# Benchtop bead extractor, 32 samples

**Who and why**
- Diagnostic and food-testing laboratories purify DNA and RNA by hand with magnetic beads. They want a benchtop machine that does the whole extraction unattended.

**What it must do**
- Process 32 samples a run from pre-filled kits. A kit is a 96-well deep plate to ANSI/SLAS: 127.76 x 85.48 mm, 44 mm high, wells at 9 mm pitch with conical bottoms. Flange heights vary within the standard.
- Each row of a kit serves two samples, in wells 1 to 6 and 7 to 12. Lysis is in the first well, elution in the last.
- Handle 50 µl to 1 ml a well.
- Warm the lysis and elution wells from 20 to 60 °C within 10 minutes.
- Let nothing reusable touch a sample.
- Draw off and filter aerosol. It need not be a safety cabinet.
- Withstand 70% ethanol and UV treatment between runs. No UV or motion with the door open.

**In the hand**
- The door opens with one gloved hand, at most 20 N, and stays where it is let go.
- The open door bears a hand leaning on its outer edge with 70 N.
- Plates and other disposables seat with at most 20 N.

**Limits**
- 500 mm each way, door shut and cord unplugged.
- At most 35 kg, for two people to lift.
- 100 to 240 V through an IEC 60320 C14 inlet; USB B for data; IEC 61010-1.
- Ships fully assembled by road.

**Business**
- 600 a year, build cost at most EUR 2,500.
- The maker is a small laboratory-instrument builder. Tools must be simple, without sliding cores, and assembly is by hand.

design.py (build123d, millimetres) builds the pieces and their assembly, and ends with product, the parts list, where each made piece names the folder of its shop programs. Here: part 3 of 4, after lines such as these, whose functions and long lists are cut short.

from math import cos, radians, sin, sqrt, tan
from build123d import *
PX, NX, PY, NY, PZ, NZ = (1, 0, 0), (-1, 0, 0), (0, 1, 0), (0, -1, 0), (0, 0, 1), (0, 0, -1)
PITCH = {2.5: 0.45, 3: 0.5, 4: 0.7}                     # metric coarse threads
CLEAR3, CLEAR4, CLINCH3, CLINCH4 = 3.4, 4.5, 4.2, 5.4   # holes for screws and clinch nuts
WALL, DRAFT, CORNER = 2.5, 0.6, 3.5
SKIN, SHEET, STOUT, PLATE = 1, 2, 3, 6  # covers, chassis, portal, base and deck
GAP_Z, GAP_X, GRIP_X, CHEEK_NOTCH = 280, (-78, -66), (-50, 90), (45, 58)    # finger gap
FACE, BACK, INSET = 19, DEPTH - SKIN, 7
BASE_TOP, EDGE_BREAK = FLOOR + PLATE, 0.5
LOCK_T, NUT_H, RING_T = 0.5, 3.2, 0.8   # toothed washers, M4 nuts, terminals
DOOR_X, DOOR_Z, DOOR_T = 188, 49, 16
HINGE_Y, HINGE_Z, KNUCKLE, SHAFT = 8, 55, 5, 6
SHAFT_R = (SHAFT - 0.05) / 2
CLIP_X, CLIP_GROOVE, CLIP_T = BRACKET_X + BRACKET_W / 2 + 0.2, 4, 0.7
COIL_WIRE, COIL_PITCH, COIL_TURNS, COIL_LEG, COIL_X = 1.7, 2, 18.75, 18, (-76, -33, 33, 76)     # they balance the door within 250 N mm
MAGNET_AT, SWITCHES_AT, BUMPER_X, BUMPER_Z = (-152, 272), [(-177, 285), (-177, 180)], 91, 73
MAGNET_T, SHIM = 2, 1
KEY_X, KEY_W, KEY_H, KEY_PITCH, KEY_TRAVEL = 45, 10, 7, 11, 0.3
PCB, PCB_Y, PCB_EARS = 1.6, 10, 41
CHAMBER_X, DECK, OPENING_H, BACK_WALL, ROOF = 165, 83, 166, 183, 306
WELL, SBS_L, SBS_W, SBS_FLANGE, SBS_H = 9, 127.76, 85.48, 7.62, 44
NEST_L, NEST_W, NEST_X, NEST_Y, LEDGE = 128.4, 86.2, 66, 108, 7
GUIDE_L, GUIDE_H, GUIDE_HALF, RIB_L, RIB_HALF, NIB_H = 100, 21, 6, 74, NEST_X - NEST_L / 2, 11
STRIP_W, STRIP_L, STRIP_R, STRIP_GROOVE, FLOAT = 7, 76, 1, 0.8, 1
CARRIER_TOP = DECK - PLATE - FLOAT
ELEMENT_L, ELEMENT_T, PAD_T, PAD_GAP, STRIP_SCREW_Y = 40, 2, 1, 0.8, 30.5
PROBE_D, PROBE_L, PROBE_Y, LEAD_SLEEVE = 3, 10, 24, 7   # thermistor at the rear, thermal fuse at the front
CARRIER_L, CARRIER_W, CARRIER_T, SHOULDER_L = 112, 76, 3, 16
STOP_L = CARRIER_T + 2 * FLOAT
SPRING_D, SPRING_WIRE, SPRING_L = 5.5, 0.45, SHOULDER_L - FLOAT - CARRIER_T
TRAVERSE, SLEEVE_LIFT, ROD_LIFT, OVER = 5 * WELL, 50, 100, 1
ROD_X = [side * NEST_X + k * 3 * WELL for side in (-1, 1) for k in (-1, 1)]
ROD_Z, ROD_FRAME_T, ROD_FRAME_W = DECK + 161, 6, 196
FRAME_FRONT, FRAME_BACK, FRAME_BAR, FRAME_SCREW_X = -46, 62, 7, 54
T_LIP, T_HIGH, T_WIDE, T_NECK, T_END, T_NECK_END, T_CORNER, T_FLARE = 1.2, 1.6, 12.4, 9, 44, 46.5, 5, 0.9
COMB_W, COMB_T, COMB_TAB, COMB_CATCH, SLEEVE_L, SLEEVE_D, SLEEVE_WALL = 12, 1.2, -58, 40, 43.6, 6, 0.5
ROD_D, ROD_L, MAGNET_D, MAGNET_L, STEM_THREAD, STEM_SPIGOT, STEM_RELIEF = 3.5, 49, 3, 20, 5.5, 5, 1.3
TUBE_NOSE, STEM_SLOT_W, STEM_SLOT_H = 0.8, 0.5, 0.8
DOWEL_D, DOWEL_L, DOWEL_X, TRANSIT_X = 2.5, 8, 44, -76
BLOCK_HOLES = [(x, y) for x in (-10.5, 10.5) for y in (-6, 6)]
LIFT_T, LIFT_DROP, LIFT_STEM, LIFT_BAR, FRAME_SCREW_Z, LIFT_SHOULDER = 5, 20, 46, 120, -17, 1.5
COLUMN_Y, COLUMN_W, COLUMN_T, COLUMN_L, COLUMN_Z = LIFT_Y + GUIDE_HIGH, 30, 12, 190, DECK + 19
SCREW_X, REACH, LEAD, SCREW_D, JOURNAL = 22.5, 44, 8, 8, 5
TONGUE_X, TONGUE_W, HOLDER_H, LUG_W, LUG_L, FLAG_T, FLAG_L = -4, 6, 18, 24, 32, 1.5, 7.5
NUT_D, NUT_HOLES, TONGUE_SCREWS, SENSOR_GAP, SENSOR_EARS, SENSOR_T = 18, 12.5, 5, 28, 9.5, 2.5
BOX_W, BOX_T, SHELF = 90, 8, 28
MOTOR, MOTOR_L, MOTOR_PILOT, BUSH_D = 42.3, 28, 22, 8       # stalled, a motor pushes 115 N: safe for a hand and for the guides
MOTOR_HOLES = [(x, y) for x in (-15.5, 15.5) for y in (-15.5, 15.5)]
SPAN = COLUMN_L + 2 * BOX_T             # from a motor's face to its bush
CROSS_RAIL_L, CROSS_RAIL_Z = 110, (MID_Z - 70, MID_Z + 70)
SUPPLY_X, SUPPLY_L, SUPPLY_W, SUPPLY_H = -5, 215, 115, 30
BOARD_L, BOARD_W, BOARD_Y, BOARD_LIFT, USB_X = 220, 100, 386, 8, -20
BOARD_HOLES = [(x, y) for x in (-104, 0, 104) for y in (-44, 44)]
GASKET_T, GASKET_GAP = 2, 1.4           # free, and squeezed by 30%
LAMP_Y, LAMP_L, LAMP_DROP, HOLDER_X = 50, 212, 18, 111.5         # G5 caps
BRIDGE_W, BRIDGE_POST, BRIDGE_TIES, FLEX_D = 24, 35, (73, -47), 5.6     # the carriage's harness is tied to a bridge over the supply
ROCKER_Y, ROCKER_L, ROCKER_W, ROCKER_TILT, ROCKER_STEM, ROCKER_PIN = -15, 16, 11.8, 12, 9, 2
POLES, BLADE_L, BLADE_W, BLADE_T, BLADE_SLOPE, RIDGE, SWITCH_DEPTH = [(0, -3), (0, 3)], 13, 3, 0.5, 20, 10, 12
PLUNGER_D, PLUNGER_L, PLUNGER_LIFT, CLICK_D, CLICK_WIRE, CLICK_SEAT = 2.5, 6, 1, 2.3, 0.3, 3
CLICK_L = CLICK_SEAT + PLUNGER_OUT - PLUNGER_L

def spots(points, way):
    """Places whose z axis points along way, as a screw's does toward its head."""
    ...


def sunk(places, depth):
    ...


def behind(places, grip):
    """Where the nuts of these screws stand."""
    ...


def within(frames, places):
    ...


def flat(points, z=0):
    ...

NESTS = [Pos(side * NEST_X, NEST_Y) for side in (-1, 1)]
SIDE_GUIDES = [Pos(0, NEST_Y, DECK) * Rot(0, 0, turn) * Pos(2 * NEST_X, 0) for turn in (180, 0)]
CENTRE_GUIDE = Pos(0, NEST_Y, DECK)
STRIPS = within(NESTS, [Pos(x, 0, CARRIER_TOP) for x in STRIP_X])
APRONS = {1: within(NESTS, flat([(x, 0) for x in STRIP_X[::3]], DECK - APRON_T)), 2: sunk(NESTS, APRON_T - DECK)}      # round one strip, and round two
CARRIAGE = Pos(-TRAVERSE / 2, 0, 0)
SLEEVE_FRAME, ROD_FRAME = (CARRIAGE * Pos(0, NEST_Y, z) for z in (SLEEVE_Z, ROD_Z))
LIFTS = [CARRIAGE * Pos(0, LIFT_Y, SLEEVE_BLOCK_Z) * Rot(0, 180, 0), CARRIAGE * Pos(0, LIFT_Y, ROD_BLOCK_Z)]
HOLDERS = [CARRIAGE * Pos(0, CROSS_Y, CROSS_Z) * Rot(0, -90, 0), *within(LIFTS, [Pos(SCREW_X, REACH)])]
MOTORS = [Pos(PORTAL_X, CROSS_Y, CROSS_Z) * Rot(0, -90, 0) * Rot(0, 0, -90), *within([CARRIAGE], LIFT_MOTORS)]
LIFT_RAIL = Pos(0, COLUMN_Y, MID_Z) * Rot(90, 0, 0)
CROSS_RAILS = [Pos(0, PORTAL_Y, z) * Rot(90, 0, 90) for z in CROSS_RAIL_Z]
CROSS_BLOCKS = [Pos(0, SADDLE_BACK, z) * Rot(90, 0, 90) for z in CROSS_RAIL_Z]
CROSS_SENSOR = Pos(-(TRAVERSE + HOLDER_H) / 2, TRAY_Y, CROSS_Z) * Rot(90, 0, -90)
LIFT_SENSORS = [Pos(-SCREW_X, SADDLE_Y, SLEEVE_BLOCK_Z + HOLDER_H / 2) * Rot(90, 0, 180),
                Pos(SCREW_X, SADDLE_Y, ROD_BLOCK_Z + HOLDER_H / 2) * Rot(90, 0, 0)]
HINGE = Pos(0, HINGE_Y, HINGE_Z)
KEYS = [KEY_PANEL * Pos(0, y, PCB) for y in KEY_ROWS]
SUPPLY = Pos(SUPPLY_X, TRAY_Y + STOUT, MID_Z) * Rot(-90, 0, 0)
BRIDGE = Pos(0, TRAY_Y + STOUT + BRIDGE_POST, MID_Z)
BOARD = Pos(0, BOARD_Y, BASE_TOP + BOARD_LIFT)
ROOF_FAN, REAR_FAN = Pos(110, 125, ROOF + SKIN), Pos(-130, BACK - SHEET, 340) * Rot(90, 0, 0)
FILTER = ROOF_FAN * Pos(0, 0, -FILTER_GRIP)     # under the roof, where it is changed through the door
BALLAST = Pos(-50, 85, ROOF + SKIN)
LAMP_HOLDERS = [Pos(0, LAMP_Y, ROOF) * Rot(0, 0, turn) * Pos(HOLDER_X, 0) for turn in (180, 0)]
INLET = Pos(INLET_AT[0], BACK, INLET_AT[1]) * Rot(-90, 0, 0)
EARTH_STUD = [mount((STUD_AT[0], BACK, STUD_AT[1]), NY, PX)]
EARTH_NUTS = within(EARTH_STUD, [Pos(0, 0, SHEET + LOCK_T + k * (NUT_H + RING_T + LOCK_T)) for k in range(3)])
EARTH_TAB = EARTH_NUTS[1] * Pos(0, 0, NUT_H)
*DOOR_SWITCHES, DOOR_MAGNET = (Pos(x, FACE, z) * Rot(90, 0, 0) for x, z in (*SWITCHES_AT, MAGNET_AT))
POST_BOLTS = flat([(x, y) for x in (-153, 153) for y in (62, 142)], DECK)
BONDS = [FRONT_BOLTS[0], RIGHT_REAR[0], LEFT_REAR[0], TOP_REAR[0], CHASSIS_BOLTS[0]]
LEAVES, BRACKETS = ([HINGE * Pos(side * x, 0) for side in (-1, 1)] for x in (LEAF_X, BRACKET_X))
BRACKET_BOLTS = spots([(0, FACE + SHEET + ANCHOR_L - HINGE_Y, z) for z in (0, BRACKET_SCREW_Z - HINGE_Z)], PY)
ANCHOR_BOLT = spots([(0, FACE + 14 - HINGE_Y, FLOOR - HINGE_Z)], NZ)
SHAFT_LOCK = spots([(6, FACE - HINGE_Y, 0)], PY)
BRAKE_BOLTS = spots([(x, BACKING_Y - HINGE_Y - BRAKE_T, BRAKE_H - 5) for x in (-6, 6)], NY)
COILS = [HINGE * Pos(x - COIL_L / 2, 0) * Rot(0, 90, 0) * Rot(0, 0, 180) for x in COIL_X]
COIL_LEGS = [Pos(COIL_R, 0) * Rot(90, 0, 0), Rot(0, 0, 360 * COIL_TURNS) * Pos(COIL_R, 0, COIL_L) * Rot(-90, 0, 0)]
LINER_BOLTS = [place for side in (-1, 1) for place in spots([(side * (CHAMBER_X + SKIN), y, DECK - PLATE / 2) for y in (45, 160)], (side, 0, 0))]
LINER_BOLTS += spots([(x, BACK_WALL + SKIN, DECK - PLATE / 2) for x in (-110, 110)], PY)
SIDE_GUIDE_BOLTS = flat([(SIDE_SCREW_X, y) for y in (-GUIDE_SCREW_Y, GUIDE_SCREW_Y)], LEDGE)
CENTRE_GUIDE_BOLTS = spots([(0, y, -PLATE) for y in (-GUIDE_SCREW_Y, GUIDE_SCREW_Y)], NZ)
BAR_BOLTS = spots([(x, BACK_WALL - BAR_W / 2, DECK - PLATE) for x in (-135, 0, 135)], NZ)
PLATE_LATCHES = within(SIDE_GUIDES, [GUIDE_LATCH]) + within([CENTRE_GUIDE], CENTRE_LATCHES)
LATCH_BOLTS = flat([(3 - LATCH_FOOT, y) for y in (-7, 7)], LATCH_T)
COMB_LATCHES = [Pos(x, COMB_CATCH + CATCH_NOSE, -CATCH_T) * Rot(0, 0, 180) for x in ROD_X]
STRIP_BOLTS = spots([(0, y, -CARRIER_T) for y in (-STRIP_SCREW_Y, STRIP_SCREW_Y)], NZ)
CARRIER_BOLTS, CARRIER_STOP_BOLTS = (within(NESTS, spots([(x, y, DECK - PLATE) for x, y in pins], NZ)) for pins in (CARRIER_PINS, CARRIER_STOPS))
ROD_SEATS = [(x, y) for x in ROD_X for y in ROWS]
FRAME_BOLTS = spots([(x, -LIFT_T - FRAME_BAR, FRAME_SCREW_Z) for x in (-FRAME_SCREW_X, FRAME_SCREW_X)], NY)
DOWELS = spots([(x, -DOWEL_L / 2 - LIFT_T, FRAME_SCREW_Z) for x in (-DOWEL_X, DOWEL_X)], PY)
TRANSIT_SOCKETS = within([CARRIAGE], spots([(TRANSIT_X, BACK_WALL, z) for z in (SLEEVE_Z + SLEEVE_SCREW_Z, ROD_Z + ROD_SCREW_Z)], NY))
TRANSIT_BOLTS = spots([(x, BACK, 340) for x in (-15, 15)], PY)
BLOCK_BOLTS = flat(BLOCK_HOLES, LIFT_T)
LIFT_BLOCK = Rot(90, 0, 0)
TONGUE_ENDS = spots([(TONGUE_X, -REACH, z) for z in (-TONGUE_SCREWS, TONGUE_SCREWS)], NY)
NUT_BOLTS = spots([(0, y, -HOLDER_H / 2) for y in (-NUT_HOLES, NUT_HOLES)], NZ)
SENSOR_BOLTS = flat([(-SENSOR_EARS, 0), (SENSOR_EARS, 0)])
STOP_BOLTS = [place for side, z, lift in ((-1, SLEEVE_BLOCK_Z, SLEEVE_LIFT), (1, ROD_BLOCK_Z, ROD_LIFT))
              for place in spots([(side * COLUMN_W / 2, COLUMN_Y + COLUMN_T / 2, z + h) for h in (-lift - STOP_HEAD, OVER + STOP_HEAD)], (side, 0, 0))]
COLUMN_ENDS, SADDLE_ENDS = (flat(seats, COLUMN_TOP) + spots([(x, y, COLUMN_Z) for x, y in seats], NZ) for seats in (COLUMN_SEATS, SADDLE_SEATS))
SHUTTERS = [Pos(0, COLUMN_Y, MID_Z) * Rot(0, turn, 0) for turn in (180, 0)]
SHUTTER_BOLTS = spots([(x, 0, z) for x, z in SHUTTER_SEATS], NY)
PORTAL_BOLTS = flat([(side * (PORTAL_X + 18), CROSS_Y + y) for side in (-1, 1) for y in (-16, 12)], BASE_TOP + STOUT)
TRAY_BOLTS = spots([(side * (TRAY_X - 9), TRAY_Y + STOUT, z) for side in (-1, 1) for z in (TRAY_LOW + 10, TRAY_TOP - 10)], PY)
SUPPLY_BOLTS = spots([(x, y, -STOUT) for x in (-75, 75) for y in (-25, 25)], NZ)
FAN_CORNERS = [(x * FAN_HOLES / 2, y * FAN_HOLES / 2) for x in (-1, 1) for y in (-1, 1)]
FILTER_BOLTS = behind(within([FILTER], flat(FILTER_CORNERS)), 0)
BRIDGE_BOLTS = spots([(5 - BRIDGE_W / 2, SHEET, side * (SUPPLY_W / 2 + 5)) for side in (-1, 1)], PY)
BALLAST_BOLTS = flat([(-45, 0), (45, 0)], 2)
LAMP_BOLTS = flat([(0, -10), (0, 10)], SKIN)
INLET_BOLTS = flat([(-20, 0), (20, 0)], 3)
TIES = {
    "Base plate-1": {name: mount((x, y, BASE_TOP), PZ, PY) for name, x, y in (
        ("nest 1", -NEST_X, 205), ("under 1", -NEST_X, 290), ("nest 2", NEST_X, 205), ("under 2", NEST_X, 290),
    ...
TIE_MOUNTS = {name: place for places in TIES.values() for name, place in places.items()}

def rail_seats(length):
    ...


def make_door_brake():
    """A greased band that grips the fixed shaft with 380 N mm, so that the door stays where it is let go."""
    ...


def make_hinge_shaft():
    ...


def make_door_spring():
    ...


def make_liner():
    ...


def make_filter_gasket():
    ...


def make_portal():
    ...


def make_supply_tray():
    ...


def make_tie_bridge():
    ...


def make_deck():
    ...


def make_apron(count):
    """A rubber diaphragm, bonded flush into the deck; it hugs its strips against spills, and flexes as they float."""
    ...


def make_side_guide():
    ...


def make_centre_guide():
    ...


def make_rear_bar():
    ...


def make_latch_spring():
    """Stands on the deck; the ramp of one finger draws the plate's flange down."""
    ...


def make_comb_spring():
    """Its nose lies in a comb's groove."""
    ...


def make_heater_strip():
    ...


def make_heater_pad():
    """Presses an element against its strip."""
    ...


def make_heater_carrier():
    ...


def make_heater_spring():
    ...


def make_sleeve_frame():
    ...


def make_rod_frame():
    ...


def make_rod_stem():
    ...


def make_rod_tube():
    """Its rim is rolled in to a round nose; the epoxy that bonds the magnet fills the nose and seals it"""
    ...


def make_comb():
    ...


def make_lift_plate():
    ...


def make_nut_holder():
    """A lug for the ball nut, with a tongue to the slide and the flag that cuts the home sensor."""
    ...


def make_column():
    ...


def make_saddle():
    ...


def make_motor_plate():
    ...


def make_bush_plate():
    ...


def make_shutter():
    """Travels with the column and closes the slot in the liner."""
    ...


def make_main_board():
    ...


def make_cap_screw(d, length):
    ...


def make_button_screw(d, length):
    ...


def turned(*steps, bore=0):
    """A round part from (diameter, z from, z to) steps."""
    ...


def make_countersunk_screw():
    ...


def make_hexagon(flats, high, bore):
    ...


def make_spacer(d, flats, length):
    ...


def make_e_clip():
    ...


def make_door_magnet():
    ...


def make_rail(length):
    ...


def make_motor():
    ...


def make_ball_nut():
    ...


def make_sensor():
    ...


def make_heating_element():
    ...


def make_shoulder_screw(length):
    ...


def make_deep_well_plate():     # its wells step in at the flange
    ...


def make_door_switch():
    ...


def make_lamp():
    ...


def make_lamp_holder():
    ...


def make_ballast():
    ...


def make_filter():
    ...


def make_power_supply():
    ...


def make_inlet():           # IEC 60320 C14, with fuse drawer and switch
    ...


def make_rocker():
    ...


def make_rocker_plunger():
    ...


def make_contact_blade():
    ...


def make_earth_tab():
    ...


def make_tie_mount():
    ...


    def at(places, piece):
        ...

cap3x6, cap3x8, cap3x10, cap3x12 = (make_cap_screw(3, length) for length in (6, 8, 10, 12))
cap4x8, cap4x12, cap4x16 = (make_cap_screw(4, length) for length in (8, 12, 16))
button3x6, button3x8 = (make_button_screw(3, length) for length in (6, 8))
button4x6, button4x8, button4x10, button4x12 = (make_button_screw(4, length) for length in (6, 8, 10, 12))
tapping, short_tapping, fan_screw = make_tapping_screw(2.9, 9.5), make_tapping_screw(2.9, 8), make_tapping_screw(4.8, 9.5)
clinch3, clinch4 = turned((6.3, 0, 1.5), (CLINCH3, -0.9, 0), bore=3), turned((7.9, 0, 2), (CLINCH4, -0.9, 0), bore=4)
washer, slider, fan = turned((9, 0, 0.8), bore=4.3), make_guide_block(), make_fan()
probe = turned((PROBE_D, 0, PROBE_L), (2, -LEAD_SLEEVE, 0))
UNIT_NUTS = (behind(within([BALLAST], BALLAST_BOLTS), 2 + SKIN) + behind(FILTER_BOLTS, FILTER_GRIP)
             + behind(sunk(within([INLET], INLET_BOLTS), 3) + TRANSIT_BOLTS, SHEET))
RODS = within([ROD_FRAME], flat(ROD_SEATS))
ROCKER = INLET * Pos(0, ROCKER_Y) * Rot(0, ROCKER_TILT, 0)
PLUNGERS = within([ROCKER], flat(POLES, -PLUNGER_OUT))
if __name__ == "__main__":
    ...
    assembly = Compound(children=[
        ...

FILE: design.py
        *at(within(BRACKETS, BRACKET_BOLTS), make_cap_screw(4, 30)),  # Bracket screw
        *at(within(BRACKETS, ANCHOR_BOLT), make_button_screw(4, 14)),  # Anchor screw
        HINGE * Rot(0, 90, 0) * make_hinge_shaft(),  # Hinge shaft-1
        *at([HINGE * Rot(0, turn, 0) * Pos(0, 0, CLIP_X + 0.05) for turn in (-90, 90)], make_e_clip()),  # Shaft clip
        *at(COILS, make_door_spring()),  # Door spring
        HINGE * make_door_brake(),  # Door brake-1
        *at(within([HINGE], BRAKE_BOLTS), make_button_screw(3, 4)),  # Brake screw
        *at(within(BRACKETS, sunk(SHAFT_LOCK, FACE - HINGE_Y - SHAFT_R - 6)), turned((4, -6, 0))),  # Set screw
        DOOR_MAGNET * turned((12, 0, SHIM), bore=4.3),  # Magnet washer-1
        DOOR_MAGNET * Pos(0, 0, SHIM) * make_door_magnet(),  # Door magnet-1
        DOOR_MAGNET * Pos(0, 0, 2.8) * make_countersunk_screw(),  # Magnet screw-1
        *at(behind([DOOR_MAGNET], SHEET), make_hexagon(5.5, 2.4, 3)),  # Magnet nut
        *at(spots([(x, FACE, BUMPER_Z) for x in (-BUMPER_X, BUMPER_X)], PY), turned((10, -3, 0))),  # Bumper
        *at(DOOR_SWITCHES, make_door_switch()),  # Door switch
        *at(DOOR_SWITCHES, turned((4, -8, FACE - DOOR_T))),  # Door plunger
        *at(sunk(POST_BOLTS, DECK - BASE_TOP), make_spacer(4, 8, DECK - PLATE - BASE_TOP)),  # Deck post
        make_deck(),  # Deck-1
        *at(POST_BOLTS, washer),  # Deck washer
        *at(sunk(POST_BOLTS, -0.8), cap4x12),  # Deck screw
        *at(SIDE_GUIDES, make_side_guide()),  # Side guide
        CENTRE_GUIDE * make_centre_guide(),  # Centre guide-1
        *at(within(SIDE_GUIDES, SIDE_GUIDE_BOLTS), cap3x12),  # Side guide screw
        *at(within([CENTRE_GUIDE], CENTRE_GUIDE_BOLTS), cap3x10),  # Centre guide screw
        make_rear_bar(),  # Rear bar-1
        *at(BAR_BOLTS, cap4x12),  # Bar screw
        *at(PLATE_LATCHES, make_latch_spring()),  # Latch spring
        *at(within([SLEEVE_FRAME], COMB_LATCHES), make_comb_spring()),  # Comb spring
        *at(within(PLATE_LATCHES, LATCH_BOLTS) + behind(within([SLEEVE_FRAME], COMB_LATCHES), 0), button3x6),  # Latch screw
        *at(APRONS[1], make_apron(1)),  # Strip apron
        *at(APRONS[2], make_apron(2)),  # Twin apron
        *at(STRIPS, make_heater_strip()),  # Heater strip
        *at(sunk(STRIPS, -PAD_GAP), make_heating_element()),  # Heating element
        *at(STRIPS, make_heater_pad()),  # Heater pad
        *at(within(STRIPS, [Pos(0, PROBE_Y)]), probe),  # Thermistor
        *at(within(STRIPS, [Pos(0, -PROBE_Y)]), probe),  # Thermal fuse
        *at(sunk(NESTS, -CARRIER_TOP), make_heater_carrier()),  # Heater carrier
        *at(within(STRIPS, STRIP_BOLTS), cap3x8),  # Strip screw
        *at(CARRIER_BOLTS, make_shoulder_screw(SHOULDER_L)),  # Shoulder screw
        *at(CARRIER_STOP_BOLTS, make_shoulder_screw(STOP_L)),  # Carrier stop
        *at(behind(CARRIER_BOLTS, -SHOULDER_L), make_heater_spring()),  # Heater spring
        *at(sunk(NESTS, -DECK - LEDGE), make_deep_well_plate()),  # Deep-well plate
        make_liner(),  # Liner-1
        *at(LINER_BOLTS, button3x6),  # Liner screw
        *at(TRANSIT_SOCKETS, turned((CLINCH4 + 0.04, -SKIN, 0), (CLINCH4 - 0.04, 0, 12 - SKIN), bore=3.6)),  # Transit socket
        *at(TRANSIT_BOLTS, turned((3, -16, 0), (6, 0, 5), (12, 5, 7.5))),  # Transit screw
        *at(LAMP_HOLDERS, make_lamp_holder()),  # Lamp holder
        *at(within(LAMP_HOLDERS, LAMP_BOLTS), short_tapping),  # Lamp screw
        Pos(0, LAMP_Y, ROOF - LAMP_DROP) * Rot(0, 90, 0) * make_lamp(),  # UV lamp-1
        BALLAST * make_ballast(),  # Ballast-1
        *at(UNIT_NUTS, clinch3),  # Unit nut
        *at(within([BALLAST], BALLAST_BOLTS), button3x6),  # Ballast screw
        *at(within([INLET], INLET_BOLTS), button3x8),  # Inlet screw
        ROOF_FAN * fan,  # Filter fan-1
        REAR_FAN * fan,  # Fan-1
        *at(behind(within([ROOF_FAN], flat(FAN_CORNERS)), SKIN) + behind(within([REAR_FAN], flat(FAN_CORNERS)), SHEET), fan_screw),  # Fan screw
        ROOF_FAN * Pos(0, 0, -SKIN - GASKET_T) * make_filter_gasket(),  # Filter gasket-1
        FILTER * make_filter(),  # Filter-1
        *at(FILTER_BOLTS, make_cap_screw(3, 30)),  # Filter screw
        make_portal(),  # Portal-1
        *at(PORTAL_BOLTS, cap4x8),  # Portal screw
        *at(CROSS_RAILS, make_rail(CROSS_RAIL_L)),  # Cross rail
        *at(sunk(within(CROSS_RAILS, rail_seats(CROSS_RAIL_L)), -2.5), cap3x6),  # Cross rail screw
        *at(within([CARRIAGE], CROSS_BLOCKS), slider),  # Cross block
        CARRIAGE * make_saddle(),  # Saddle-1
        CARRIAGE * make_column(),  # Column-1
        CARRIAGE * make_motor_plate(),  # Motor plate-1
        CARRIAGE * make_bush_plate(),  # Bush plate-1
        *at(within([CARRIAGE], sunk(COLUMN_ENDS + SADDLE_ENDS, -BOX_T)), cap4x16),  # Carriage screw
        *at(within([CARRIAGE], STOP_BOLTS), make_cap_screw(3, 5)),  # Stop screw
        *at(within([CARRIAGE], SHUTTERS), make_shutter()),  # Shutter
        *at(within(within([CARRIAGE], SHUTTERS), sunk(SHUTTER_BOLTS, -SKIN)), button3x6),  # Shutter screw
        CARRIAGE * LIFT_RAIL * make_rail(COLUMN_L),  # Lift rail-1
        *at(sunk(within([CARRIAGE * LIFT_RAIL], rail_seats(COLUMN_L)), -2.5), cap3x10),  # Lift rail screw
        *at(within(LIFTS, [LIFT_BLOCK]), slider),  # Lift block
        *at(within(within([CARRIAGE], CROSS_BLOCKS) + within(LIFTS, [LIFT_BLOCK]), BLOCK_BOLTS), cap3x8),  # Block screw
        *at(LIFTS, make_lift_plate()),  # Lift plate
        *at(HOLDERS, make_nut_holder()),  # Nut holder
        *at(within(HOLDERS, sunk(TONGUE_ENDS, -LIFT_T)), cap3x12),  # Holder screw
        *at(sunk(HOLDERS, HOLDER_H / 2), make_ball_nut()),  # Ball nut
        *at(within(HOLDERS, sunk(NUT_BOLTS, -4)), cap3x10),  # Nut screw
        *at(MOTORS, make_motor()),  # Motor
        *at(MOTORS, turned((SCREW_D, -21.9, SPAN - 9), (JOURNAL - 0.04, SPAN - 9, SPAN + 1))),  # Ball screw
        *at(within(MOTORS[:1], flat(MOTOR_HOLES, STOUT)), cap3x6),  # Cross motor screw
        *at(within(MOTORS[1:], flat(MOTOR_HOLES, BOX_T)), cap3x12),  # Lift motor screw
        *at(sunk(MOTORS, -SPAN), turned((BUSH_D + 0.03, -6, 0), (11, 0, 1.5), bore=JOURNAL)),  # Bush
        *at([CROSS_SENSOR] + within([CARRIAGE], LIFT_SENSORS), make_sensor()),  # Home sensor
        *at(within([CROSS_SENSOR], sunk(SENSOR_BOLTS, -SENSOR_T)), make_cap_screw(2.5, 5)),  # Cross sensor screw
        *at(within(within([CARRIAGE], LIFT_SENSORS), sunk(SENSOR_BOLTS, -SENSOR_T)), button3x8),  # Lift sensor screw
        SLEEVE_FRAME * make_sleeve_frame(),  # Sleeve frame-1
        ROD_FRAME * make_rod_frame(),  # Rod frame-1
        *at(within(LIFTS, FRAME_BOLTS), cap3x12),  # Frame screw
        *at(within(LIFTS, DOWELS), turned((DOWEL_D, 0, DOWEL_L))),  # Dowel
        *at(RODS, make_rod_stem()),  # Rod stem
        *at(sunk(RODS, ROD_L), make_rod_tube()),  # Rod tube
        *at(sunk(RODS, ROD_L - TUBE_NOSE), turned((MAGNET_D, 0, MAGNET_L))),  # Rod magnet
        *at([SLEEVE_FRAME * Pos(x, 0, T_LIP + T_HIGH - COMB_T) for x in ROD_X], make_comb()),  # Comb
        make_supply_tray(),  # Supply tray-1
        *at(TRAY_BOLTS, button3x6),  # Tray screw
        *at(within([SUPPLY], SUPPLY_BOLTS), button4x6),  # Supply screw
        SUPPLY * make_power_supply(),  # Power supply-1
        *at(within([BRIDGE], sunk(BRIDGE_BOLTS, SHEET + BRIDGE_POST)), make_spacer(3, 5.5, BRIDGE_POST)),  # Bridge post
        BRIDGE * make_tie_bridge(),  # Tie bridge-1
        *at(within([BRIDGE], BRIDGE_BOLTS), button3x6),  # Bridge screw
        *at(within([BOARD], flat(BOARD_HOLES, -BOARD_LIFT)), make_spacer(3, 5.5, BOARD_LIFT)),  # Board post
        BOARD * make_main_board(),  # Main board-1
        *at(within([BOARD], flat(BOARD_HOLES, PCB)), button3x6),  # Board screw
        INLET * make_inlet(),  # Mains inlet-1
        ROCKER * make_rocker(),  # Rocker-1
        *at(PLUNGERS, make_rocker_plunger()),  # Rocker plunger
        *at(sunk(PLUNGERS, -PLUNGER_L), turned((CLICK_D, 0, CLICK_L), bore=CLICK_D - 2 * CLICK_WIRE)),  # Rocker spring
        *at(within([INLET * Pos(0, ROCKER_Y)], flat(POLES)), make_contact_blade()),  # Contact blade
        *at(EARTH_STUD, turned((4, 0, 20))),  # Earth stud
        *at(BONDS + sunk(EARTH_NUTS, LOCK_T), turned((8, 0, LOCK_T), bore=4.3)),  # Lock washer
        *at(EARTH_NUTS, make_hexagon(7, NUT_H, 4)),  # Earth nut
        EARTH_TAB * make_earth_tab(),  # Earth tab-1
        *at(TIE_MOUNTS.values(), make_tie_mount()),  # Tie mount
    ])

    def n(name, first=1, last=None):
        return [f"{name}-{k}" for k in range(first, (last or first) + 1)]

    def made(material, finish, *names, **more):
        return {name: {"folder": name.lower().replace(" ", "_"), "material": material, "finish": finish, **more} for name in names}

    def stock(standard, *names):
        return {name: {"bought": standard, "finish": "zinc steel"} for name in names}

    def unit(sold_as, material, finish, grams, **more):
        return {"bought": sold_as, "material": material, "finish": finish, "grams": grams, **more}

    def threads(places, d, depth, male=False, pitch=None):
        return [{"male": male, "d": d, "pitch": pitch or PITCH[d], "from": place.position, "to": (place * Pos(0, 0, -depth)).position} for place in places]

    def put(copies, way=None, travel=40, **more):
        return {"put": [copies] if isinstance(copies, str) else copies, **({"from": way, "travel": travel} if way else {}), **more}

    def drive(name, places, first=1, travel=20):
        """Steps that put screws or nuts along their axes, one step for each direction."""
        ways = {}
        for k, place in enumerate(places, first):
            ways.setdefault(tuple(round(c) for c in place.z_axis.direction), []).append(f"{name}-{k}")
        return [put(copies, way, travel) for way, copies in ways.items()]

    def group(name, *steps):
        return {"group": name, "steps": list(steps)}

    def joined(firsts, seconds, how):
        return [[a, b, how] for a, b in zip(firsts, seconds if len(seconds) > 1 else seconds * len(firsts))]

    def joint(name, kind, on, place, axis, span, **more):
        return {"name": name, "type": kind, "on": on, "moves": name, "at": place.position, "axis": axis, "range": span, **more}

    def drive_group(k):
        return group(f"nut {k}", put(f"Nut holder-{k}"), *drive("Ball nut", behind(HOLDERS[k - 1:k], 0), k, 30),
                     *drive("Nut screw", within(HOLDERS[k - 1:k], NUT_BOLTS), 2 * k - 1))

    MOUNT_OF = {name: f"Tie mount-{k}" for k, name in enumerate(TIE_MOUNTS, 1)}

    def stick(carrier):
        return drive("Tie mount", TIES[carrier].values(), list(TIE_MOUNTS).index(next(iter(TIES[carrier]))) + 1)

    def plug(ref, board="Main board-1", **more):
        return {"board": board, "ref": ref, **more}

    def end(copy, by, place, point, out, row, **more):
        """Where wires meet a bought unit, in the unit's own coordinates."""
        turn = Location((0, 0, 0), place.orientation)
        return {"on": copy, "by": by, "at": (place * Pos(point)).position, "out": (turn * Pos(out)).position, "row": (turn * Pos(row)).position, **more}

    def terminals(**rows):
        """Screw terminals of the power supply."""
        pins = {name: (SUPPLY * Pos(SUPPLY_L / 2 - 7, 9.5 * row, 18)).position for name, row in rows.items()}
        return {"on": "Power supply-1", "by": "fork M3", "at": sum(pins.values(), Vector()) / len(pins), "out": PX, "row": PY, "pins": pins}

    def wires(start, finish, nets, amps, size="AWG26", first=1):
        colours = ("red", "black", "yellow", "blue", "green", "white", "grey")
        return [[net, f"{start}.{first + k}", f"{finish}.{k + 1}", f"{size} {colours[k]}", amps] for k, net in enumerate(nets)]

    def harness(name, after, bundle, ends, runs, cores, **breakouts):
        stops = [stop for run in runs for stop in (run["via"] if isinstance(run, dict) else run) if isinstance(stop, str) and stop in TIE_MOUNTS]
        holds = {stop: {"tie": MOUNT_OF[stop], "at": (TIE_MOUNTS[stop] * Pos(0, 0, 4 + bundle / 2)).position, "along": TIE_MOUNTS[stop].y_axis.direction}
                 for stop in stops}
        return {"name": name, "after": after, "ends": ends, "holds": holds | breakouts, "runs": runs, "wires": cores}

    def motor_end(k, out):
        return end(f"Motor-{k}", "lead", MOTORS[k - 1], Vector(out) * MOTOR / 2 + (0, 0, 6 - MOTOR_L), out, Vector(out).cross(Vector(PZ)))

    def sensor_end(k, place):
        return end(f"Home sensor-{k}", "lead", place, (13, 0, 1), PX, PY)

    def motor_wires(k):
        return wires(f"J{k + 3}", f"motor {k}", [f"M{k}{coil}" for coil in ("1B", "1A", "2A", "2B")], 0.7, "AWG26 silicone")

    def sensor_wires(k):
        return wires(f"J{k + 6}", f"sensor {k}", ["+5V", f"HOME{k}", "GND"], 0.02, "AWG26 silicone")

    def act(name, moves, start, finish, grip, point, by, *curve):
        return {"act": name, "joint": moves, "from": start, "to": finish, "grip": grip, "at": point, "hold": "Base plate-1", "by": by,
                "curve": curve, "source": "worked"}

    def heater_group(k):
        def four(name):
            return n(name, 4 * k - 3, 4 * k)
        return group(f"heaters {k}", put(f"Heater carrier-{k}"), put(four("Heater pad") + four("Thermistor") + four("Thermal fuse"), PZ),
                     put(four("Heating element"), PZ), put(four("Heater strip"), PZ), put(n("Strip screw", 8 * k - 7, 8 * k), NZ))

    def heater_harness(k):
        """Each element lies in series with the thermal fuse of its strip. The leads go through the carrier before they are spliced and pinned."""
        ends, forks, cores = {"plug": plug(f"J{k + 1}", fitted_in_place=True)}, {}, []
        runs = [[f"nest {k}", 90, f"under {k}", 70, "plug"]]
        for i, length in enumerate((90, 75, 75, 90)):
            j = 4 * k - 3 + i
            forks[f"strip {j}"] = {"at": (STRIPS[j - 1] * Pos(0, 38, -26)).position, "along": PY}
            ends[f"link {j}"] = {"by": "splice", "body": f"heaters {k}", "at": (STRIPS[j - 1] * Pos(0, 65, -16)).position, "along": PY}
            runs += [[f"strip {j}", length, f"nest {k}"], [f"strip {j}", 31, f"link {j}"]]
            for name, piece, y, lead in (("fuse", "Thermal fuse", -PROBE_Y, 75), ("heater", "Heating element", 0, 50), ("probe", "Thermistor", PROBE_Y, 26)):
                ends[f"{name} {j}"] = end(f"{piece}-{j}", "lead", STRIPS[j - 1], (0, y, -LEAD_SLEEVE), NZ, PX)
                runs.append([f"{name} {j}", lead, f"strip {j}"])
            cores += (wires("plug", f"fuse {j}", [f"FEED{j}"], 0.63, "AWG26 silicone", 4 * i + 1)
                      + [[f"LINK{j}", f"{name} {j}.2", f"link {j}.1", "AWG26 silicone red", 0.63] for name in ("fuse", "heater")]
                      + wires("plug", f"heater {j}", [f"H{j}"], 0.63, "AWG26 silicone", 4 * i + 2)
                      + wires("plug", f"probe {j}", [f"NTC{j}", "GND"], 0.01, "AWG26 silicone", 4 * i + 3))
        return harness(f"Heaters {k}", "Deck screw-1", 5.4, ends, runs, cores, **forks)

    ALUMINIUM, STEEL, STAINLESS, SPRING_STEEL = "aluminium 6061-T6", "steel DC01", "stainless steel 304", "stainless spring steel 301"
    WHITE, GREY, DARK, BLACK = "#ecece8", "#58595b", "#222226", "black plastic"
    GUIDE, STEPPER = "miniature ball guide MGW9C", "NEMA 17 stepper 28 long, 24 V 0.7 A 0.16 Nm, with ball screw 8 x 8"
    PUSH_KEY, INTERLOCK = "tactile switch 6 x 6, 2 N, with cap", "snap-in door switch 30 V 2 A"
    MAINS = "IEC C14 inlet 250 V with fuse T3.15 A and two-pole rocker switch, 5 N, on springs of 1.1 N/mm, free length 9"
    TURN = 360 / LEAD       # degrees of a screw for 1 mm
    DRIVES = [("carriage", "frame", PX, -OVER, TRAVERSE + OVER), ("sleeves", "carriage", PZ, -SLEEVE_LIFT, OVER), ("rods", "carriage", PZ, -ROD_LIFT, OVER)]
    DOOR_OPEN, PLATE_OUT = {"door": 90}, GUIDE_H - LEDGE + 1
    COMBS_OUT = {f"comb {k}": T_END - FRAME_FRONT + 2 for k in range(1, 5)}
    DOOR_GRIP, DOOR_FORCES = (sum(GRIP_X) / 2, WALL, GAP_Z - 1.5), ["Door magnet-1", *n("Door spring", 1, 4), ["Door brake-1", "Hinge shaft-1"]]
    PLATE_TOP, PLATE_RIM = ((-NEST_X, NEST_Y - 38.5, DECK + LEDGE + SBS_H - z) for z in (0, 1.5))
    PLATE_FORCES = [["Latch spring-1", "Deep-well plate-1"], ["Latch spring-3", "Deep-well plate-1"], *n("Heater spring", 1, 4)]
    COMB_GRIP, COMB_FORCES = (SLEEVE_FRAME * Pos(ROD_X[0], COMB_TAB + 5, T_LIP + T_HIGH)).position, [["Comb spring-1", "Comb-1"]]
    CLICKS = [[f"Rocker plunger-{k}", f"Contact blade-{k}"] for k in (1, 2)]
    SEALS = n("Long seal", 1, 2) + n("Short seal", 1, 2)
    STRIP_APRONS = [f"{name} apron-{number}" for k in (1, 2) for name, number in (("Strip", 2 * k - 1), ("Twin", k), ("Twin", k), ("Strip", 2 * k))]

    product = {
        "name": "Magnetic-rod nucleic acid extractor, 32 samples",
        "yearly": 600,
        "pieces": {
            **made("ABS", "#747476 paint", "Fascia"), **made("ABS", "#2453a4 paint", "Corner cap"),
            **made("ABS", GREY + " paint", "Pillar"), **made("ABS", WHITE + " paint", "Sill", "Cheek", "Door"),
            **made("PC", "#38322e plastic", "Bezel"), **made("PC", "#171314 plastic", "Window"),    # hard-coated sheet that blocks UV
            **made("rubber NBR", "black rubber", "Foot"), **made("foam", "black rubber", "Filter gasket"),
            **made("rubber EPDM", "black rubber", "Long seal", "Short seal", flexible=True),
            **made("rubber EPDM", "#b8babc plastic", "Strip apron", "Twin apron"), **made("silicone", "red rubber", "Heater pad"),
            **made(STEEL, WHITE + " paint", "Top cover", "Right cover"), **made(STEEL, GREY + " paint", "Left cover"),
            **made(STEEL, DARK + " paint", "Front plate"), **made(STEEL, "#c9cad2 paint", "Liner", "Shutter"),
            **made(STEEL, "zinc steel", "Portal", "Supply tray", "Tie bridge", "Hatch"), **made(STEEL, "black zinc steel", "Side frame", "Rear panel"),
            **made("steel S500MC", DARK + " paint", "Door backing"),
            **made(ALUMINIUM, "black anodised aluminium", "Base plate", "Saddle", "Nut holder"),
            **made(ALUMINIUM, "aluminium", "Deck", "Side guide", "Centre guide", "Rear bar", "Heater strip", "Sleeve frame", "Lift plate",
                   "Column", "Motor plate", "Bush plate", "Hinge leaf", "Hinge bracket", "Hinge anchor"),
            **made(ALUMINIUM, "aluminium", "Rod frame", threads=threads(flat(ROD_SEATS, ROD_FRAME_T), 2.5, ROD_FRAME_T)),
            **made("stainless steel 303", "stainless steel", "Rod stem", threads=threads([Pos(0, 0, STEM_THREAD)], 2.5, STEM_THREAD - STEM_RELIEF, True)),
            **made("stainless steel 420", "stainless steel", "Hinge shaft"), **made("stainless steel 316", "stainless steel", "Rod tube", set=True),
            **made(SPRING_STEEL, "stainless steel", "Latch spring", "Comb spring", "Door brake", flexible=True),
            **made(SPRING_STEEL, "stainless steel", "Door spring"),
            **made(STAINLESS, "stainless steel", "Heater spring"), **made("phenolic laminate", "#7a5a30 plastic", "Heater carrier"),
            **made("PP medical", "#e4e6e8 plastic", "Comb"), **made("FR4", "green", "Main board", "Key board"),
            **stock("ISO4762 M2.5x5", "Cross sensor screw"), **stock("ISO4762 M3x5", "Stop screw"), **stock("ISO4762 M3x6", "Cross rail screw", "Cross motor screw"),
            **stock("ISO4762 M3x8", "Strip screw", "Block screw"), **stock("ISO4762 M4x30", "Bracket screw"),
            **stock("ISO4762 M3x10", "Centre guide screw", "Lift rail screw", "Nut screw"),
            **stock("ISO4762 M3x12", "Side guide screw", "Holder screw", "Lift motor screw", "Frame screw"),
            **stock("ISO4762 M4x8", "Portal screw"), **stock("ISO4762 M4x12", "Deck screw", "Bar screw"), **stock("ISO4762 M4x16", "Carriage screw"),
            **stock("ISO7380 M3x4", "Brake screw"), **stock("ISO7380 M3x8", "Leaf screw", "Inlet screw", "Lift sensor screw"),
            **stock("ISO7380 M3x6", "Liner screw", "Shutter screw", "Board screw", "Tray screw", "Ballast screw", "Bridge screw", "Latch screw"),
            **stock("ISO7380 M4x6", "Cover screw", "Supply screw", "Hatch screw"), **stock("ISO7380 M4x8", "Side screw"),
            **stock("ISO7380 M4x10", "Foot screw"), **stock("ISO7380 M4x12", "Chassis screw"), **stock("ISO7380 M4x14", "Anchor screw"),
            **stock("ISO10642 M3x8", "Magnet screw"), **stock("ISO4032 M3", "Magnet nut"), **stock("ISO4032 M4", "Earth nut"),
            **stock("TAPPING 2.9x9.5", "Trim screw", "Door screw"), **stock("TAPPING 2.9x8", "Panel screw", "Lamp screw", "Cheek screw"),
            **stock("TAPPING 4.8x9.5", "Fan screw"), **stock("ISO4762 M3x30", "Filter screw"),
            **stock("ISO4026 M4x6", "Set screw"), **stock("ISO2338 2.5x8", "Dowel"),
            **stock("CLINCH M4", "Side nut", "Chassis nut", "Cover nut"), **stock("CLINCH M3", "Unit nut"), **stock("STUD M4x20", "Earth stud"),
            **stock("ISO7089 M4", "Foot washer", "Deck washer"), **stock("DIN6799 4", "Shaft clip"),
            "Bumper": {"bought": "FOOT 10x3"}, "Rod magnet": {"bought": "MAGNET 3x20"},
            "Door magnet": unit("countersunk neodymium magnet 12 x 2, 10 N", "NdFeB", "nickel", 1.5),
            "Magnet washer": unit("large washer DIN 9021, 4.3 x 12 x 1", STAINLESS, "stainless steel", 0.8),
            "Deck post": unit("hexagon spacer M4 x 55, male and female", "brass", "nickel", 25,
                              threads=threads([Pos()], 4, 5.5, True) + threads([Pos(0, 0, DECK - PLATE - BASE_TOP)], 4, 7)),
            "Board post": unit("hexagon spacer M3 x 8, male and female", "brass", "nickel", 2,
                               threads=threads([Pos()], 3, 5.5, True) + threads([Pos(0, 0, BOARD_LIFT)], 3, 7)),
            "Bridge post": unit("hexagon spacer M3 x 35, male and female", "brass", "nickel", 8,
                                threads=threads([Pos()], 3, 5.5, True) + threads([Pos(0, 0, BRIDGE_POST)], 3, 7)),
            **{name: unit(f"shoulder screw 4 x {length}, M3", STAINLESS, "stainless steel", grams, threads=threads([Pos()], 3, 5.5, True))
               for name, length, grams in (("Shoulder screw", SHOULDER_L, 3), ("Carrier stop", STOP_L, 2))},
            "Transit screw": unit("knurled thumbscrew DIN 464 M3 x 16", STAINLESS, "stainless steel", 4, threads=threads([Pos()], 3, 16, True)),
            "Transit socket": unit("self-clinching standoff, plain bore 3.6 x 12", STAINLESS, "stainless steel", 1),
            "Earth tab": unit("angled push-on tab 6.3 for M4", "brass", "nickel", 1),
            "Cross rail": unit(GUIDE, "steel", "stainless steel", 100), "Lift rail": unit(GUIDE, "steel", "stainless steel", 170),
            **{name: unit(GUIDE, "steel", "stainless steel", 40, threads=threads(flat(BLOCK_HOLES), 3, 3.5)) for name in ("Cross block", "Lift block")},
            "Motor": unit(STEPPER, "steel", "black paint", 180, threads=threads(flat(MOTOR_HOLES), 3, 4.5)),
            "Ball screw": unit(STEPPER, "steel", "steel", 90, threads=threads([Pos(0, 0, SPAN - 9)], SCREW_D, SPAN - 14, True, LEAD / 2)),
            "Ball nut": unit("flanged ball nut 8 x 8", "steel", "steel", 35, threads=threads([Pos(0, 0, 16)], SCREW_D, 20, pitch=LEAD / 2)),
            "Bush": unit("flanged sintered bronze bush 5 x 8 x 6", "bronze", "bronze", 2),
            "Home sensor": unit("slotted optical sensor 5 V with leads", "PBT", BLACK, 3),
            "Heating element": unit("ceramic heating plate 40 x 7, 24 V 15 W, with leads", "alumina", "white ceramic", 3),
            "Thermistor": unit("NTC 100k temperature sensor, probe 3 x 10, with leads", STAINLESS, "stainless steel", 0.5),
            "Thermal fuse": unit("thermal fuse 145 C 2 A, ceramic 3 x 10, with leads", "alumina", "white ceramic", 0.5),
            "Deep-well plate": unit("96 deep-well plate 2.2 ml, conical V-bottom, SBS", "PP medical", "#e4e6e8 plastic", 80, prop=True),
            "Display": unit("3.5 inch colour TFT display, serial, 5 V 1 W", "glass", "#3f9fc0 plastic", 70),
            "Key switch": unit(PUSH_KEY, "PA6", BLACK, 0.3), "Key": unit(PUSH_KEY, "PC", "#8fe8f0 plastic", 0.4),
            "Door switch": unit(INTERLOCK, "PA6", BLACK, 5), "Door plunger": unit(INTERLOCK, "acetal", BLACK, 0.5),
            "UV lamp": unit("germicidal lamp T5 G5, 254 nm, 6 W", "quartz glass", "clear", 20),
            "Lamp holder": unit("G5 twist lamp holder", "PBT", "white plastic", 6),
            "Ballast": unit("lamp ballast 24 V DC for 6 W, with leads", "PC", "white plastic", 60),
            "Fan": unit("fan 80 x 25, 24 V 2 W", "PBT", BLACK, 70), "Filter fan": unit("high-pressure fan 80 x 25, 24 V 7 W, 160 Pa", "PBT", BLACK, 110),
            "Filter": unit("pleated HEPA filter cassette 100 x 100 x 25, 10 m3/h at 130 Pa", "PP", "white plastic", 60),
            "Power supply": unit("enclosed power supply 100-240 V AC to 24 V 200 W", "aluminium", "aluminium", 660,
                                 threads=threads(sunk(SUPPLY_BOLTS, STOUT), 4, 5)),
            "Lock washer": unit("toothed lock washer DIN 6798 A 4.3", "spring steel", "zinc steel", 0.1),
            "Tie mount": unit("adhesive cable tie mount 16 x 16", "PA6", "white plastic", 0.6),
            "Mains inlet": unit(MAINS, "PA6", BLACK, 30), "Rocker": unit(MAINS, "PA6", "red plastic", 1),
            "Rocker plunger": unit(MAINS, "PA6", "white plastic", 0.04), "Contact blade": unit(MAINS, "brass", "silver", 0.2),
            "Rocker spring": unit(MAINS, "spring steel", "steel", 0.04),
        },
        "bodies": {
            "frame": ["Base plate-1"],
            "carriage": ["Saddle-1", "Column-1", "Motor plate-1", "Bush plate-1", "Lift rail-1", "Nut holder-1", "Ball nut-1", *n("Cross block", 1, 2),
                         *n("Carriage screw", 1, 8), *n("Stop screw", 1, 4), *n("Shutter", 1, 2), *n("Shutter screw", 1, 4), *n("Lift rail screw", 1, 7),
                         *n("Block screw", 1, 8), *n("Holder screw", 1, 2), *n("Nut screw", 1, 2), *n("Motor", 2, 3), *n("Lift motor screw", 1, 8),
                         *n("Bush", 2, 3), *n("Home sensor", 2, 3), *n("Lift sensor screw", 1, 4), MOUNT_OF["saddle"]],
            "sleeves": ["Sleeve frame-1", "Lift plate-1", "Lift block-1", "Nut holder-2", "Ball nut-2", *n("Block screw", 9, 12), *n("Holder screw", 3, 4),
                        *n("Nut screw", 3, 4), *n("Frame screw", 1, 2), *n("Dowel", 1, 2), *n("Comb spring", 1, 4), *n("Latch screw", 9, 12)],
            "rods": ["Rod frame-1", "Lift plate-2", "Lift block-2", "Nut holder-3", "Ball nut-3", *n("Block screw", 13, 16), *n("Holder screw", 5, 6),
                     *n("Nut screw", 5, 6), *n("Frame screw", 3, 4), *n("Dowel", 3, 4), *n("Rod stem", 1, 32), *n("Rod tube", 1, 32), *n("Rod magnet", 1, 32)],
            **{f"{name} screw": n("Ball screw", k) for k, (name, *_) in enumerate(DRIVES, 1)},
            "door": ["Door-1", "Window-1", "Door backing-1", *n("Door screw", 1, 8), *n("Hinge leaf", 1, 2), *n("Leaf screw", 1, 4),
                     "Door brake-1", *n("Brake screw", 1, 2), *SEALS],
            **{f"plunger {k}": n("Door plunger", k) for k in (1, 2)}, "rocker": ["Rocker-1", *n("Rocker spring", 1, 2)],
            **{f"rocker plunger {k}": n("Rocker plunger", k) for k in (1, 2)},
            **{f"heaters {k}": [f"Heater carrier-{k}", *n("Strip screw", 8 * k - 7, 8 * k),
                                *[copy for name in ("Heater strip", "Heating element", "Heater pad", "Thermistor", "Thermal fuse")
                                  for copy in n(name, 4 * k - 3, 4 * k)]] for k in (1, 2)},
            **{f"plate {k}": n("Deep-well plate", k) for k in (1, 2)},
            **{f"comb {k}": n("Comb", k) for k in range(1, 5)},
            **{f"key {k}": n("Key", k) for k in range(1, 7)},
        },
        "joins": [      # the rod stems and all screws of the drives and frames also take thread-locking adhesive
            *joined(n("Side nut", 1, 12), ["Side frame-1"] * 6 + ["Side frame-2"] * 6, "press"),
            *joined(n("Chassis nut", 1, 4), ["Side frame-1"] * 2 + ["Side frame-2"] * 2, "press"),
            *joined(n("Cover nut", 1, 7) + n("Unit nut", 7, 10) + ["Earth stud-1"], ["Rear panel-1"], "press"),
            *joined(n("Unit nut", 1, 6) + n("Transit socket", 1, 2), ["Liner-1"], "press"),     # clinched before the liner is coated
            *joined(n("Bush", 1, 3), ["Portal-1", "Bush plate-1", "Bush plate-1"], "press"),
            *joined(n("Dowel", 1, 4), ["Lift plate-1"] * 2 + ["Lift plate-2"] * 2, "press"),
            *joined(n("Strip apron", 1, 4) + n("Twin apron", 1, 2), ["Deck-1"], "glue"), *joined(SEALS, ["Door backing-1"], "glue"),
            *joined(n("Rod tube", 1, 32), n("Rod stem", 1, 32), "glue"), *joined(n("Rod magnet", 1, 32), n("Rod tube", 1, 32), "glue"),
            *joined(n("Bumper", 1, 2), ["Front plate-1"], "glue"), *joined(n("Key switch", 1, 6), ["Key board-1"], "solder"),
            *joined(n("Lamp holder", 1, 2), ["UV lamp-1"], "snap"),   # a quarter turn to a detent
            *[[MOUNT_OF[name], carrier, "glue"] for carrier, places in TIES.items() for name in places],
            ["Window-1", "Door-1", "glue"], ["Bezel-1", "Fascia-1", "glue"], *joined(n("Door switch", 1, 2), ["Front plate-1"], "snap"),
        ],
        "joints": [
            joint("door", "hinge", "frame", HINGE, PX, [0, 90], holds_by=["Door magnet-1", "Door backing-1"]),
            *[joint(f"plunger {k}", "slide", "frame", place, NY, [0, 2]) for k, place in enumerate(DOOR_SWITCHES, 1)],
            joint("rocker", "hinge", "frame", ROCKER, (INLET * Rot(-90, 0, 0)).z_axis.direction, [-2 * ROCKER_TILT, 0], holds_by=CLICKS[0]),
            *[joint(f"rocker plunger {k}", "slide", "rocker", place, place.z_axis.direction, [0, PLUNGER_LIFT]) for k, place in enumerate(PLUNGERS, 1)],
            *[joint(name, "slide", on, holder, axis, [low, high]) for (name, on, axis, low, high), holder in zip(DRIVES, HOLDERS)],
            # The motors hold by current, and by their detent torque when off; the controller keeps the rod frame above the sleeve frame
            *[joint(f"{name} screw", "hinge", on, MOTORS[k], MOTORS[k].z_axis.direction, [low * TURN, high * TURN],
                    holds_by=[f"Motor-{k + 1}", f"Ball screw-{k + 1}"], **({"after": {"sleeves screw": -SLEEVE_LIFT * TURN}} if name == "rods" else {}))
              for k, (name, on, axis, low, high) in enumerate(DRIVES)],
            *[joint(f"heaters {k}", "slide", "frame", nest * Pos(0, 0, CARRIER_TOP), PZ, [-FLOAT, FLOAT], after={f"plate {k}": FLOAT + 3})
              for k, nest in enumerate(NESTS, 1)],
            *[joint(f"comb {k}", "slide", "sleeves", SLEEVE_FRAME * Pos(x, 0), NY, [0, COMBS_OUT[f"comb {k}"]], comes_out=True, after=DOOR_OPEN)
              for k, x in enumerate(ROD_X, 1)],
            # A plate rises out of its guides, and is then drawn forward through the door
            *[joint(f"plate {k}", "slide", "frame", nest * Pos(0, 0, DECK + LEDGE), PZ, [0, PLATE_OUT], comes_out=True, after={**DOOR_OPEN, **COMBS_OUT},
                    holds_by=[f"Latch spring-{k}", f"Deep-well plate-{k}"]) for k, nest in enumerate(NESTS, 1)],
            *[joint(f"key {k}", "slide", "frame", key, PY, [0, KEY_TRAVEL]) for k, key in enumerate(KEYS, 1)],
        ],
        "stops": [
            {"joint": "door", "at": 0, "between": ["Door backing-1", "Door magnet-1"]},
            {"joint": "door", "at": 90, "between": ["Hinge leaf-1", "Hinge anchor-1"]},
            *[{"joint": "rocker", "at": end, "between": ["Rocker-1", "Mains inlet-1"]} for end in (-2 * ROCKER_TILT, 0)],
            *[{"joint": "carriage", "at": end, "between": ["Nut holder-1", "Portal-1"]} for end in (-OVER, TRAVERSE + OVER)],
            *[{"joint": name, "at": end, "between": [f"Nut holder-{k}", f"Stop screw-{2 * k - 3 + j}"]}
              for k, (name, _, _, *ends) in enumerate(DRIVES[1:], 2) for j, end in enumerate(ends)],
            *[{"joint": f"plate {k}", "at": 0, "between": [f"Deep-well plate-{k}", f"Side guide-{k}"]} for k in (1, 2)],
            *[{"joint": f"heaters {k}", "at": end, "between": [f"Heater carrier-{k}", copy]}
              for k in (1, 2) for end, copy in ((-FLOAT, f"Carrier stop-{2 * k}"), (FLOAT, "Deck-1"))],
        ],
        "couples": [{"follows": name, "drive": f"{name} screw", "ratio": 1 / TURN, "starts": 2, "between": [f"Ball nut-{k}", f"Ball screw-{k}"]}
                    for k, (name, *_) in enumerate(DRIVES, 1)],
        "followers": [*[{"joint": f"plunger {k}", "between": [f"Door plunger-{k}", "Door backing-1"], "toward": 1} for k in (1, 2)],
                      *[{"joint": f"rocker plunger {k}", "between": pair, "toward": -1} for k, pair in enumerate(CLICKS, 1)]],
        "bends": [*[[f"Latch spring-{k}", f"Deep-well plate-{plate}"] for k, plate in ((1, 1), (2, 2), (3, 1), (4, 2))],
                  *[[f"Comb spring-{k}", f"Comb-{k}"] for k in range(1, 5)], *[[seal, "Front plate-1"] for seal in SEALS],
                  *[[apron, f"Heater strip-{k}"] for k, apron in enumerate(STRIP_APRONS, 1)]],
        "springs": [
            *[{"copy": f"Door spring-{k}", "from": ["frame", (coil * COIL_LEGS[0] * Pos(0, 0, COIL_LEG)).position],
               "to": ["door", (coil * COIL_LEGS[1] * Pos(0, 0, COIL_LEG)).position]} for k, coil in enumerate(COILS, 1)],
            *[{"copy": f"Heater spring-{k}", "from": ["frame", (bolt * Pos(0, 0, SHOULDER_L)).position],
               "to": [f"heaters {(k + 3) // 4}", (bolt * Pos(0, 0, SHOULDER_L - SPRING_L)).position]} for k, bolt in enumerate(CARRIER_BOLTS, 1)],
            *[{"copy": f"Rocker spring-{k}", "from": ["rocker", (place * Pos(0, 0, PLUNGER_L + CLICK_L)).position],
               "to": [f"rocker plunger {k}", (place * Pos(0, 0, PLUNGER_L)).position]} for k, place in enumerate(PLUNGERS, 1)],
        ],
        "order": [
            put("Base plate-1"), put(n("Foot", 1, 4), NZ), put(n("Foot washer", 1, 8), NZ), put(n("Foot screw", 1, 8), NZ),
            put(n("Deck post", 1, 4) + n("Board post", 1, 6), PZ), put("Main board-1", PZ), put(n("Board screw", 1, 6), PZ), *stick("Base plate-1"),
            group("deck", put("Deck-1"), put("Rear bar-1", PZ), put(n("Side guide", 1, 2) + ["Centre guide-1"], PZ),
                  put(n("Side guide screw", 1, 4), PZ), put(n("Centre guide screw", 1, 2) + n("Bar screw", 1, 3), NZ),
                  put(n("Latch spring", 1, 4) + n("Strip apron", 1, 4) + n("Twin apron", 1, 2), PZ), put(n("Latch screw", 1, 8), PZ),
                  heater_group(1), heater_group(2), put(["@heaters 1", "@heaters 2"], NZ),
                  put(n("Heater spring", 1, 8) + n("Carrier stop", 1, 4), NZ), put(n("Shoulder screw", 1, 8), NZ)),
            put("@deck", PZ), put(n("Deck washer", 1, 4), PZ), put(n("Deck screw", 1, 4), PZ), put("Hatch-1", NZ), put(n("Hatch screw", 1, 4), NZ),
            group("portal", put("Portal-1"), put("Bush-1", NX), *stick("Portal-1"), put(n("Cross rail", 1, 2), NY), put(n("Cross rail screw", 1, 8), NY),
                  put(n("Cross block", 1, 2), NX, 80),
                  group("saddle", put("Saddle-1"), put(n("Home sensor", 2, 3), NY), put(n("Lift sensor screw", 1, 4), NY), *stick("Saddle-1")),
                  put("@saddle", NY), put(n("Block screw", 1, 8), NY), drive_group(1), put("@nut 1", PY, 80), put(n("Holder screw", 1, 2), NY),
                  put(["Motor-1", "Ball screw-1"], PX, 240), put(n("Cross motor screw", 1, 4), NX, 15),
                  group("tray", put("Supply tray-1"), put("Home sensor-1", NY), put(n("Cross sensor screw", 1, 2), NY),
                        put("Power supply-1", PY), put(n("Supply screw", 1, 4), NY), *stick("Supply tray-1"),
                        put(n("Bridge post", 1, 2), PY), put("Tie bridge-1", PY), put(n("Bridge screw", 1, 2), PY)),
                  put("@tray", PY), put(n("Tray screw", 1, 4), PY)),
            group("lifts", put("Column-1"), *drive("Stop screw", STOP_BOLTS), put("Lift rail-1", NY), put(n("Lift rail screw", 1, 7), NY),
                  put("Lift block-1", NZ, 120), put("Lift block-2", PZ, 60), put("Motor plate-1", PZ), put("Bush plate-1", NZ),
                  *drive("Carriage screw", COLUMN_ENDS), put(n("Bush", 2, 3), NZ), put(n("Shutter", 1, 2), NY), put(n("Shutter screw", 1, 4), NY),
                  drive_group(2), drive_group(3), put(["@nut 2", "@nut 3"], PY, 80),
                  group("sleeve frame", put("Sleeve frame-1"), put(n("Comb spring", 1, 4), NZ), put(n("Latch screw", 9, 12), NZ),
                        put("Lift plate-1", PY), put(n("Dowel", 1, 2), PY), put(n("Frame screw", 1, 2), NY)),
                  put("@sleeve frame", NY), put(n("Block screw", 9, 12) + n("Holder screw", 3, 4), NY),
                  group("rod frame", put("Rod frame-1"), put(n("Rod stem", 1, 32), NZ), put(n("Rod tube", 1, 32), NZ), put(n("Rod magnet", 1, 32), NZ),
                        put("Lift plate-2", PY), put(n("Dowel", 3, 4), PY), put(n("Frame screw", 3, 4), NY)),
                  put("@rod frame", NY), put(n("Block screw", 13, 16) + n("Holder screw", 5, 6), NY),
                  put(["Motor-2", "Ball screw-2"], PZ, 240), put(["Motor-3", "Ball screw-3"], PZ, 240), put(n("Lift motor screw", 1, 8), NZ, 13)),
            group("drives", put("@portal"), put("@lifts", NY, 60), *drive("Carriage screw", SADDLE_ENDS, 5)),
            put("@drives", PZ, 140), put(n("Portal screw", 1, 4), PZ, 15),
            group("liner", put("Liner-1"), *drive("Unit nut", UNIT_NUTS[:6]), put(n("Transit socket", 1, 2), PY),
                  put(["Ballast-1", "Filter fan-1"], PZ), put(n("Ballast screw", 1, 2), PZ),
                  put(n("Fan screw", 1, 4), NZ), put("Filter gasket-1", NZ), put("Filter-1", NZ), put(n("Filter screw", 1, 4), NZ),
                  put(n("Lamp holder", 1, 2), NZ), put(n("Lamp screw", 1, 4), PZ), *stick("Liner-1"),
                  put("UV lamp-1", NZ, turn={"at": (0, LAMP_Y, ROOF - LAMP_DROP), "axis": PX, "angle": 90})),
            put("@liner", PZ, 260), *drive("Liner screw", LINER_BOLTS),
            put(n("Deep-well plate", 1, 2), path=[(0, 0, PLATE_OUT), (0, -150, 0)]), put(n("Comb", 1, 4), NY, 100),
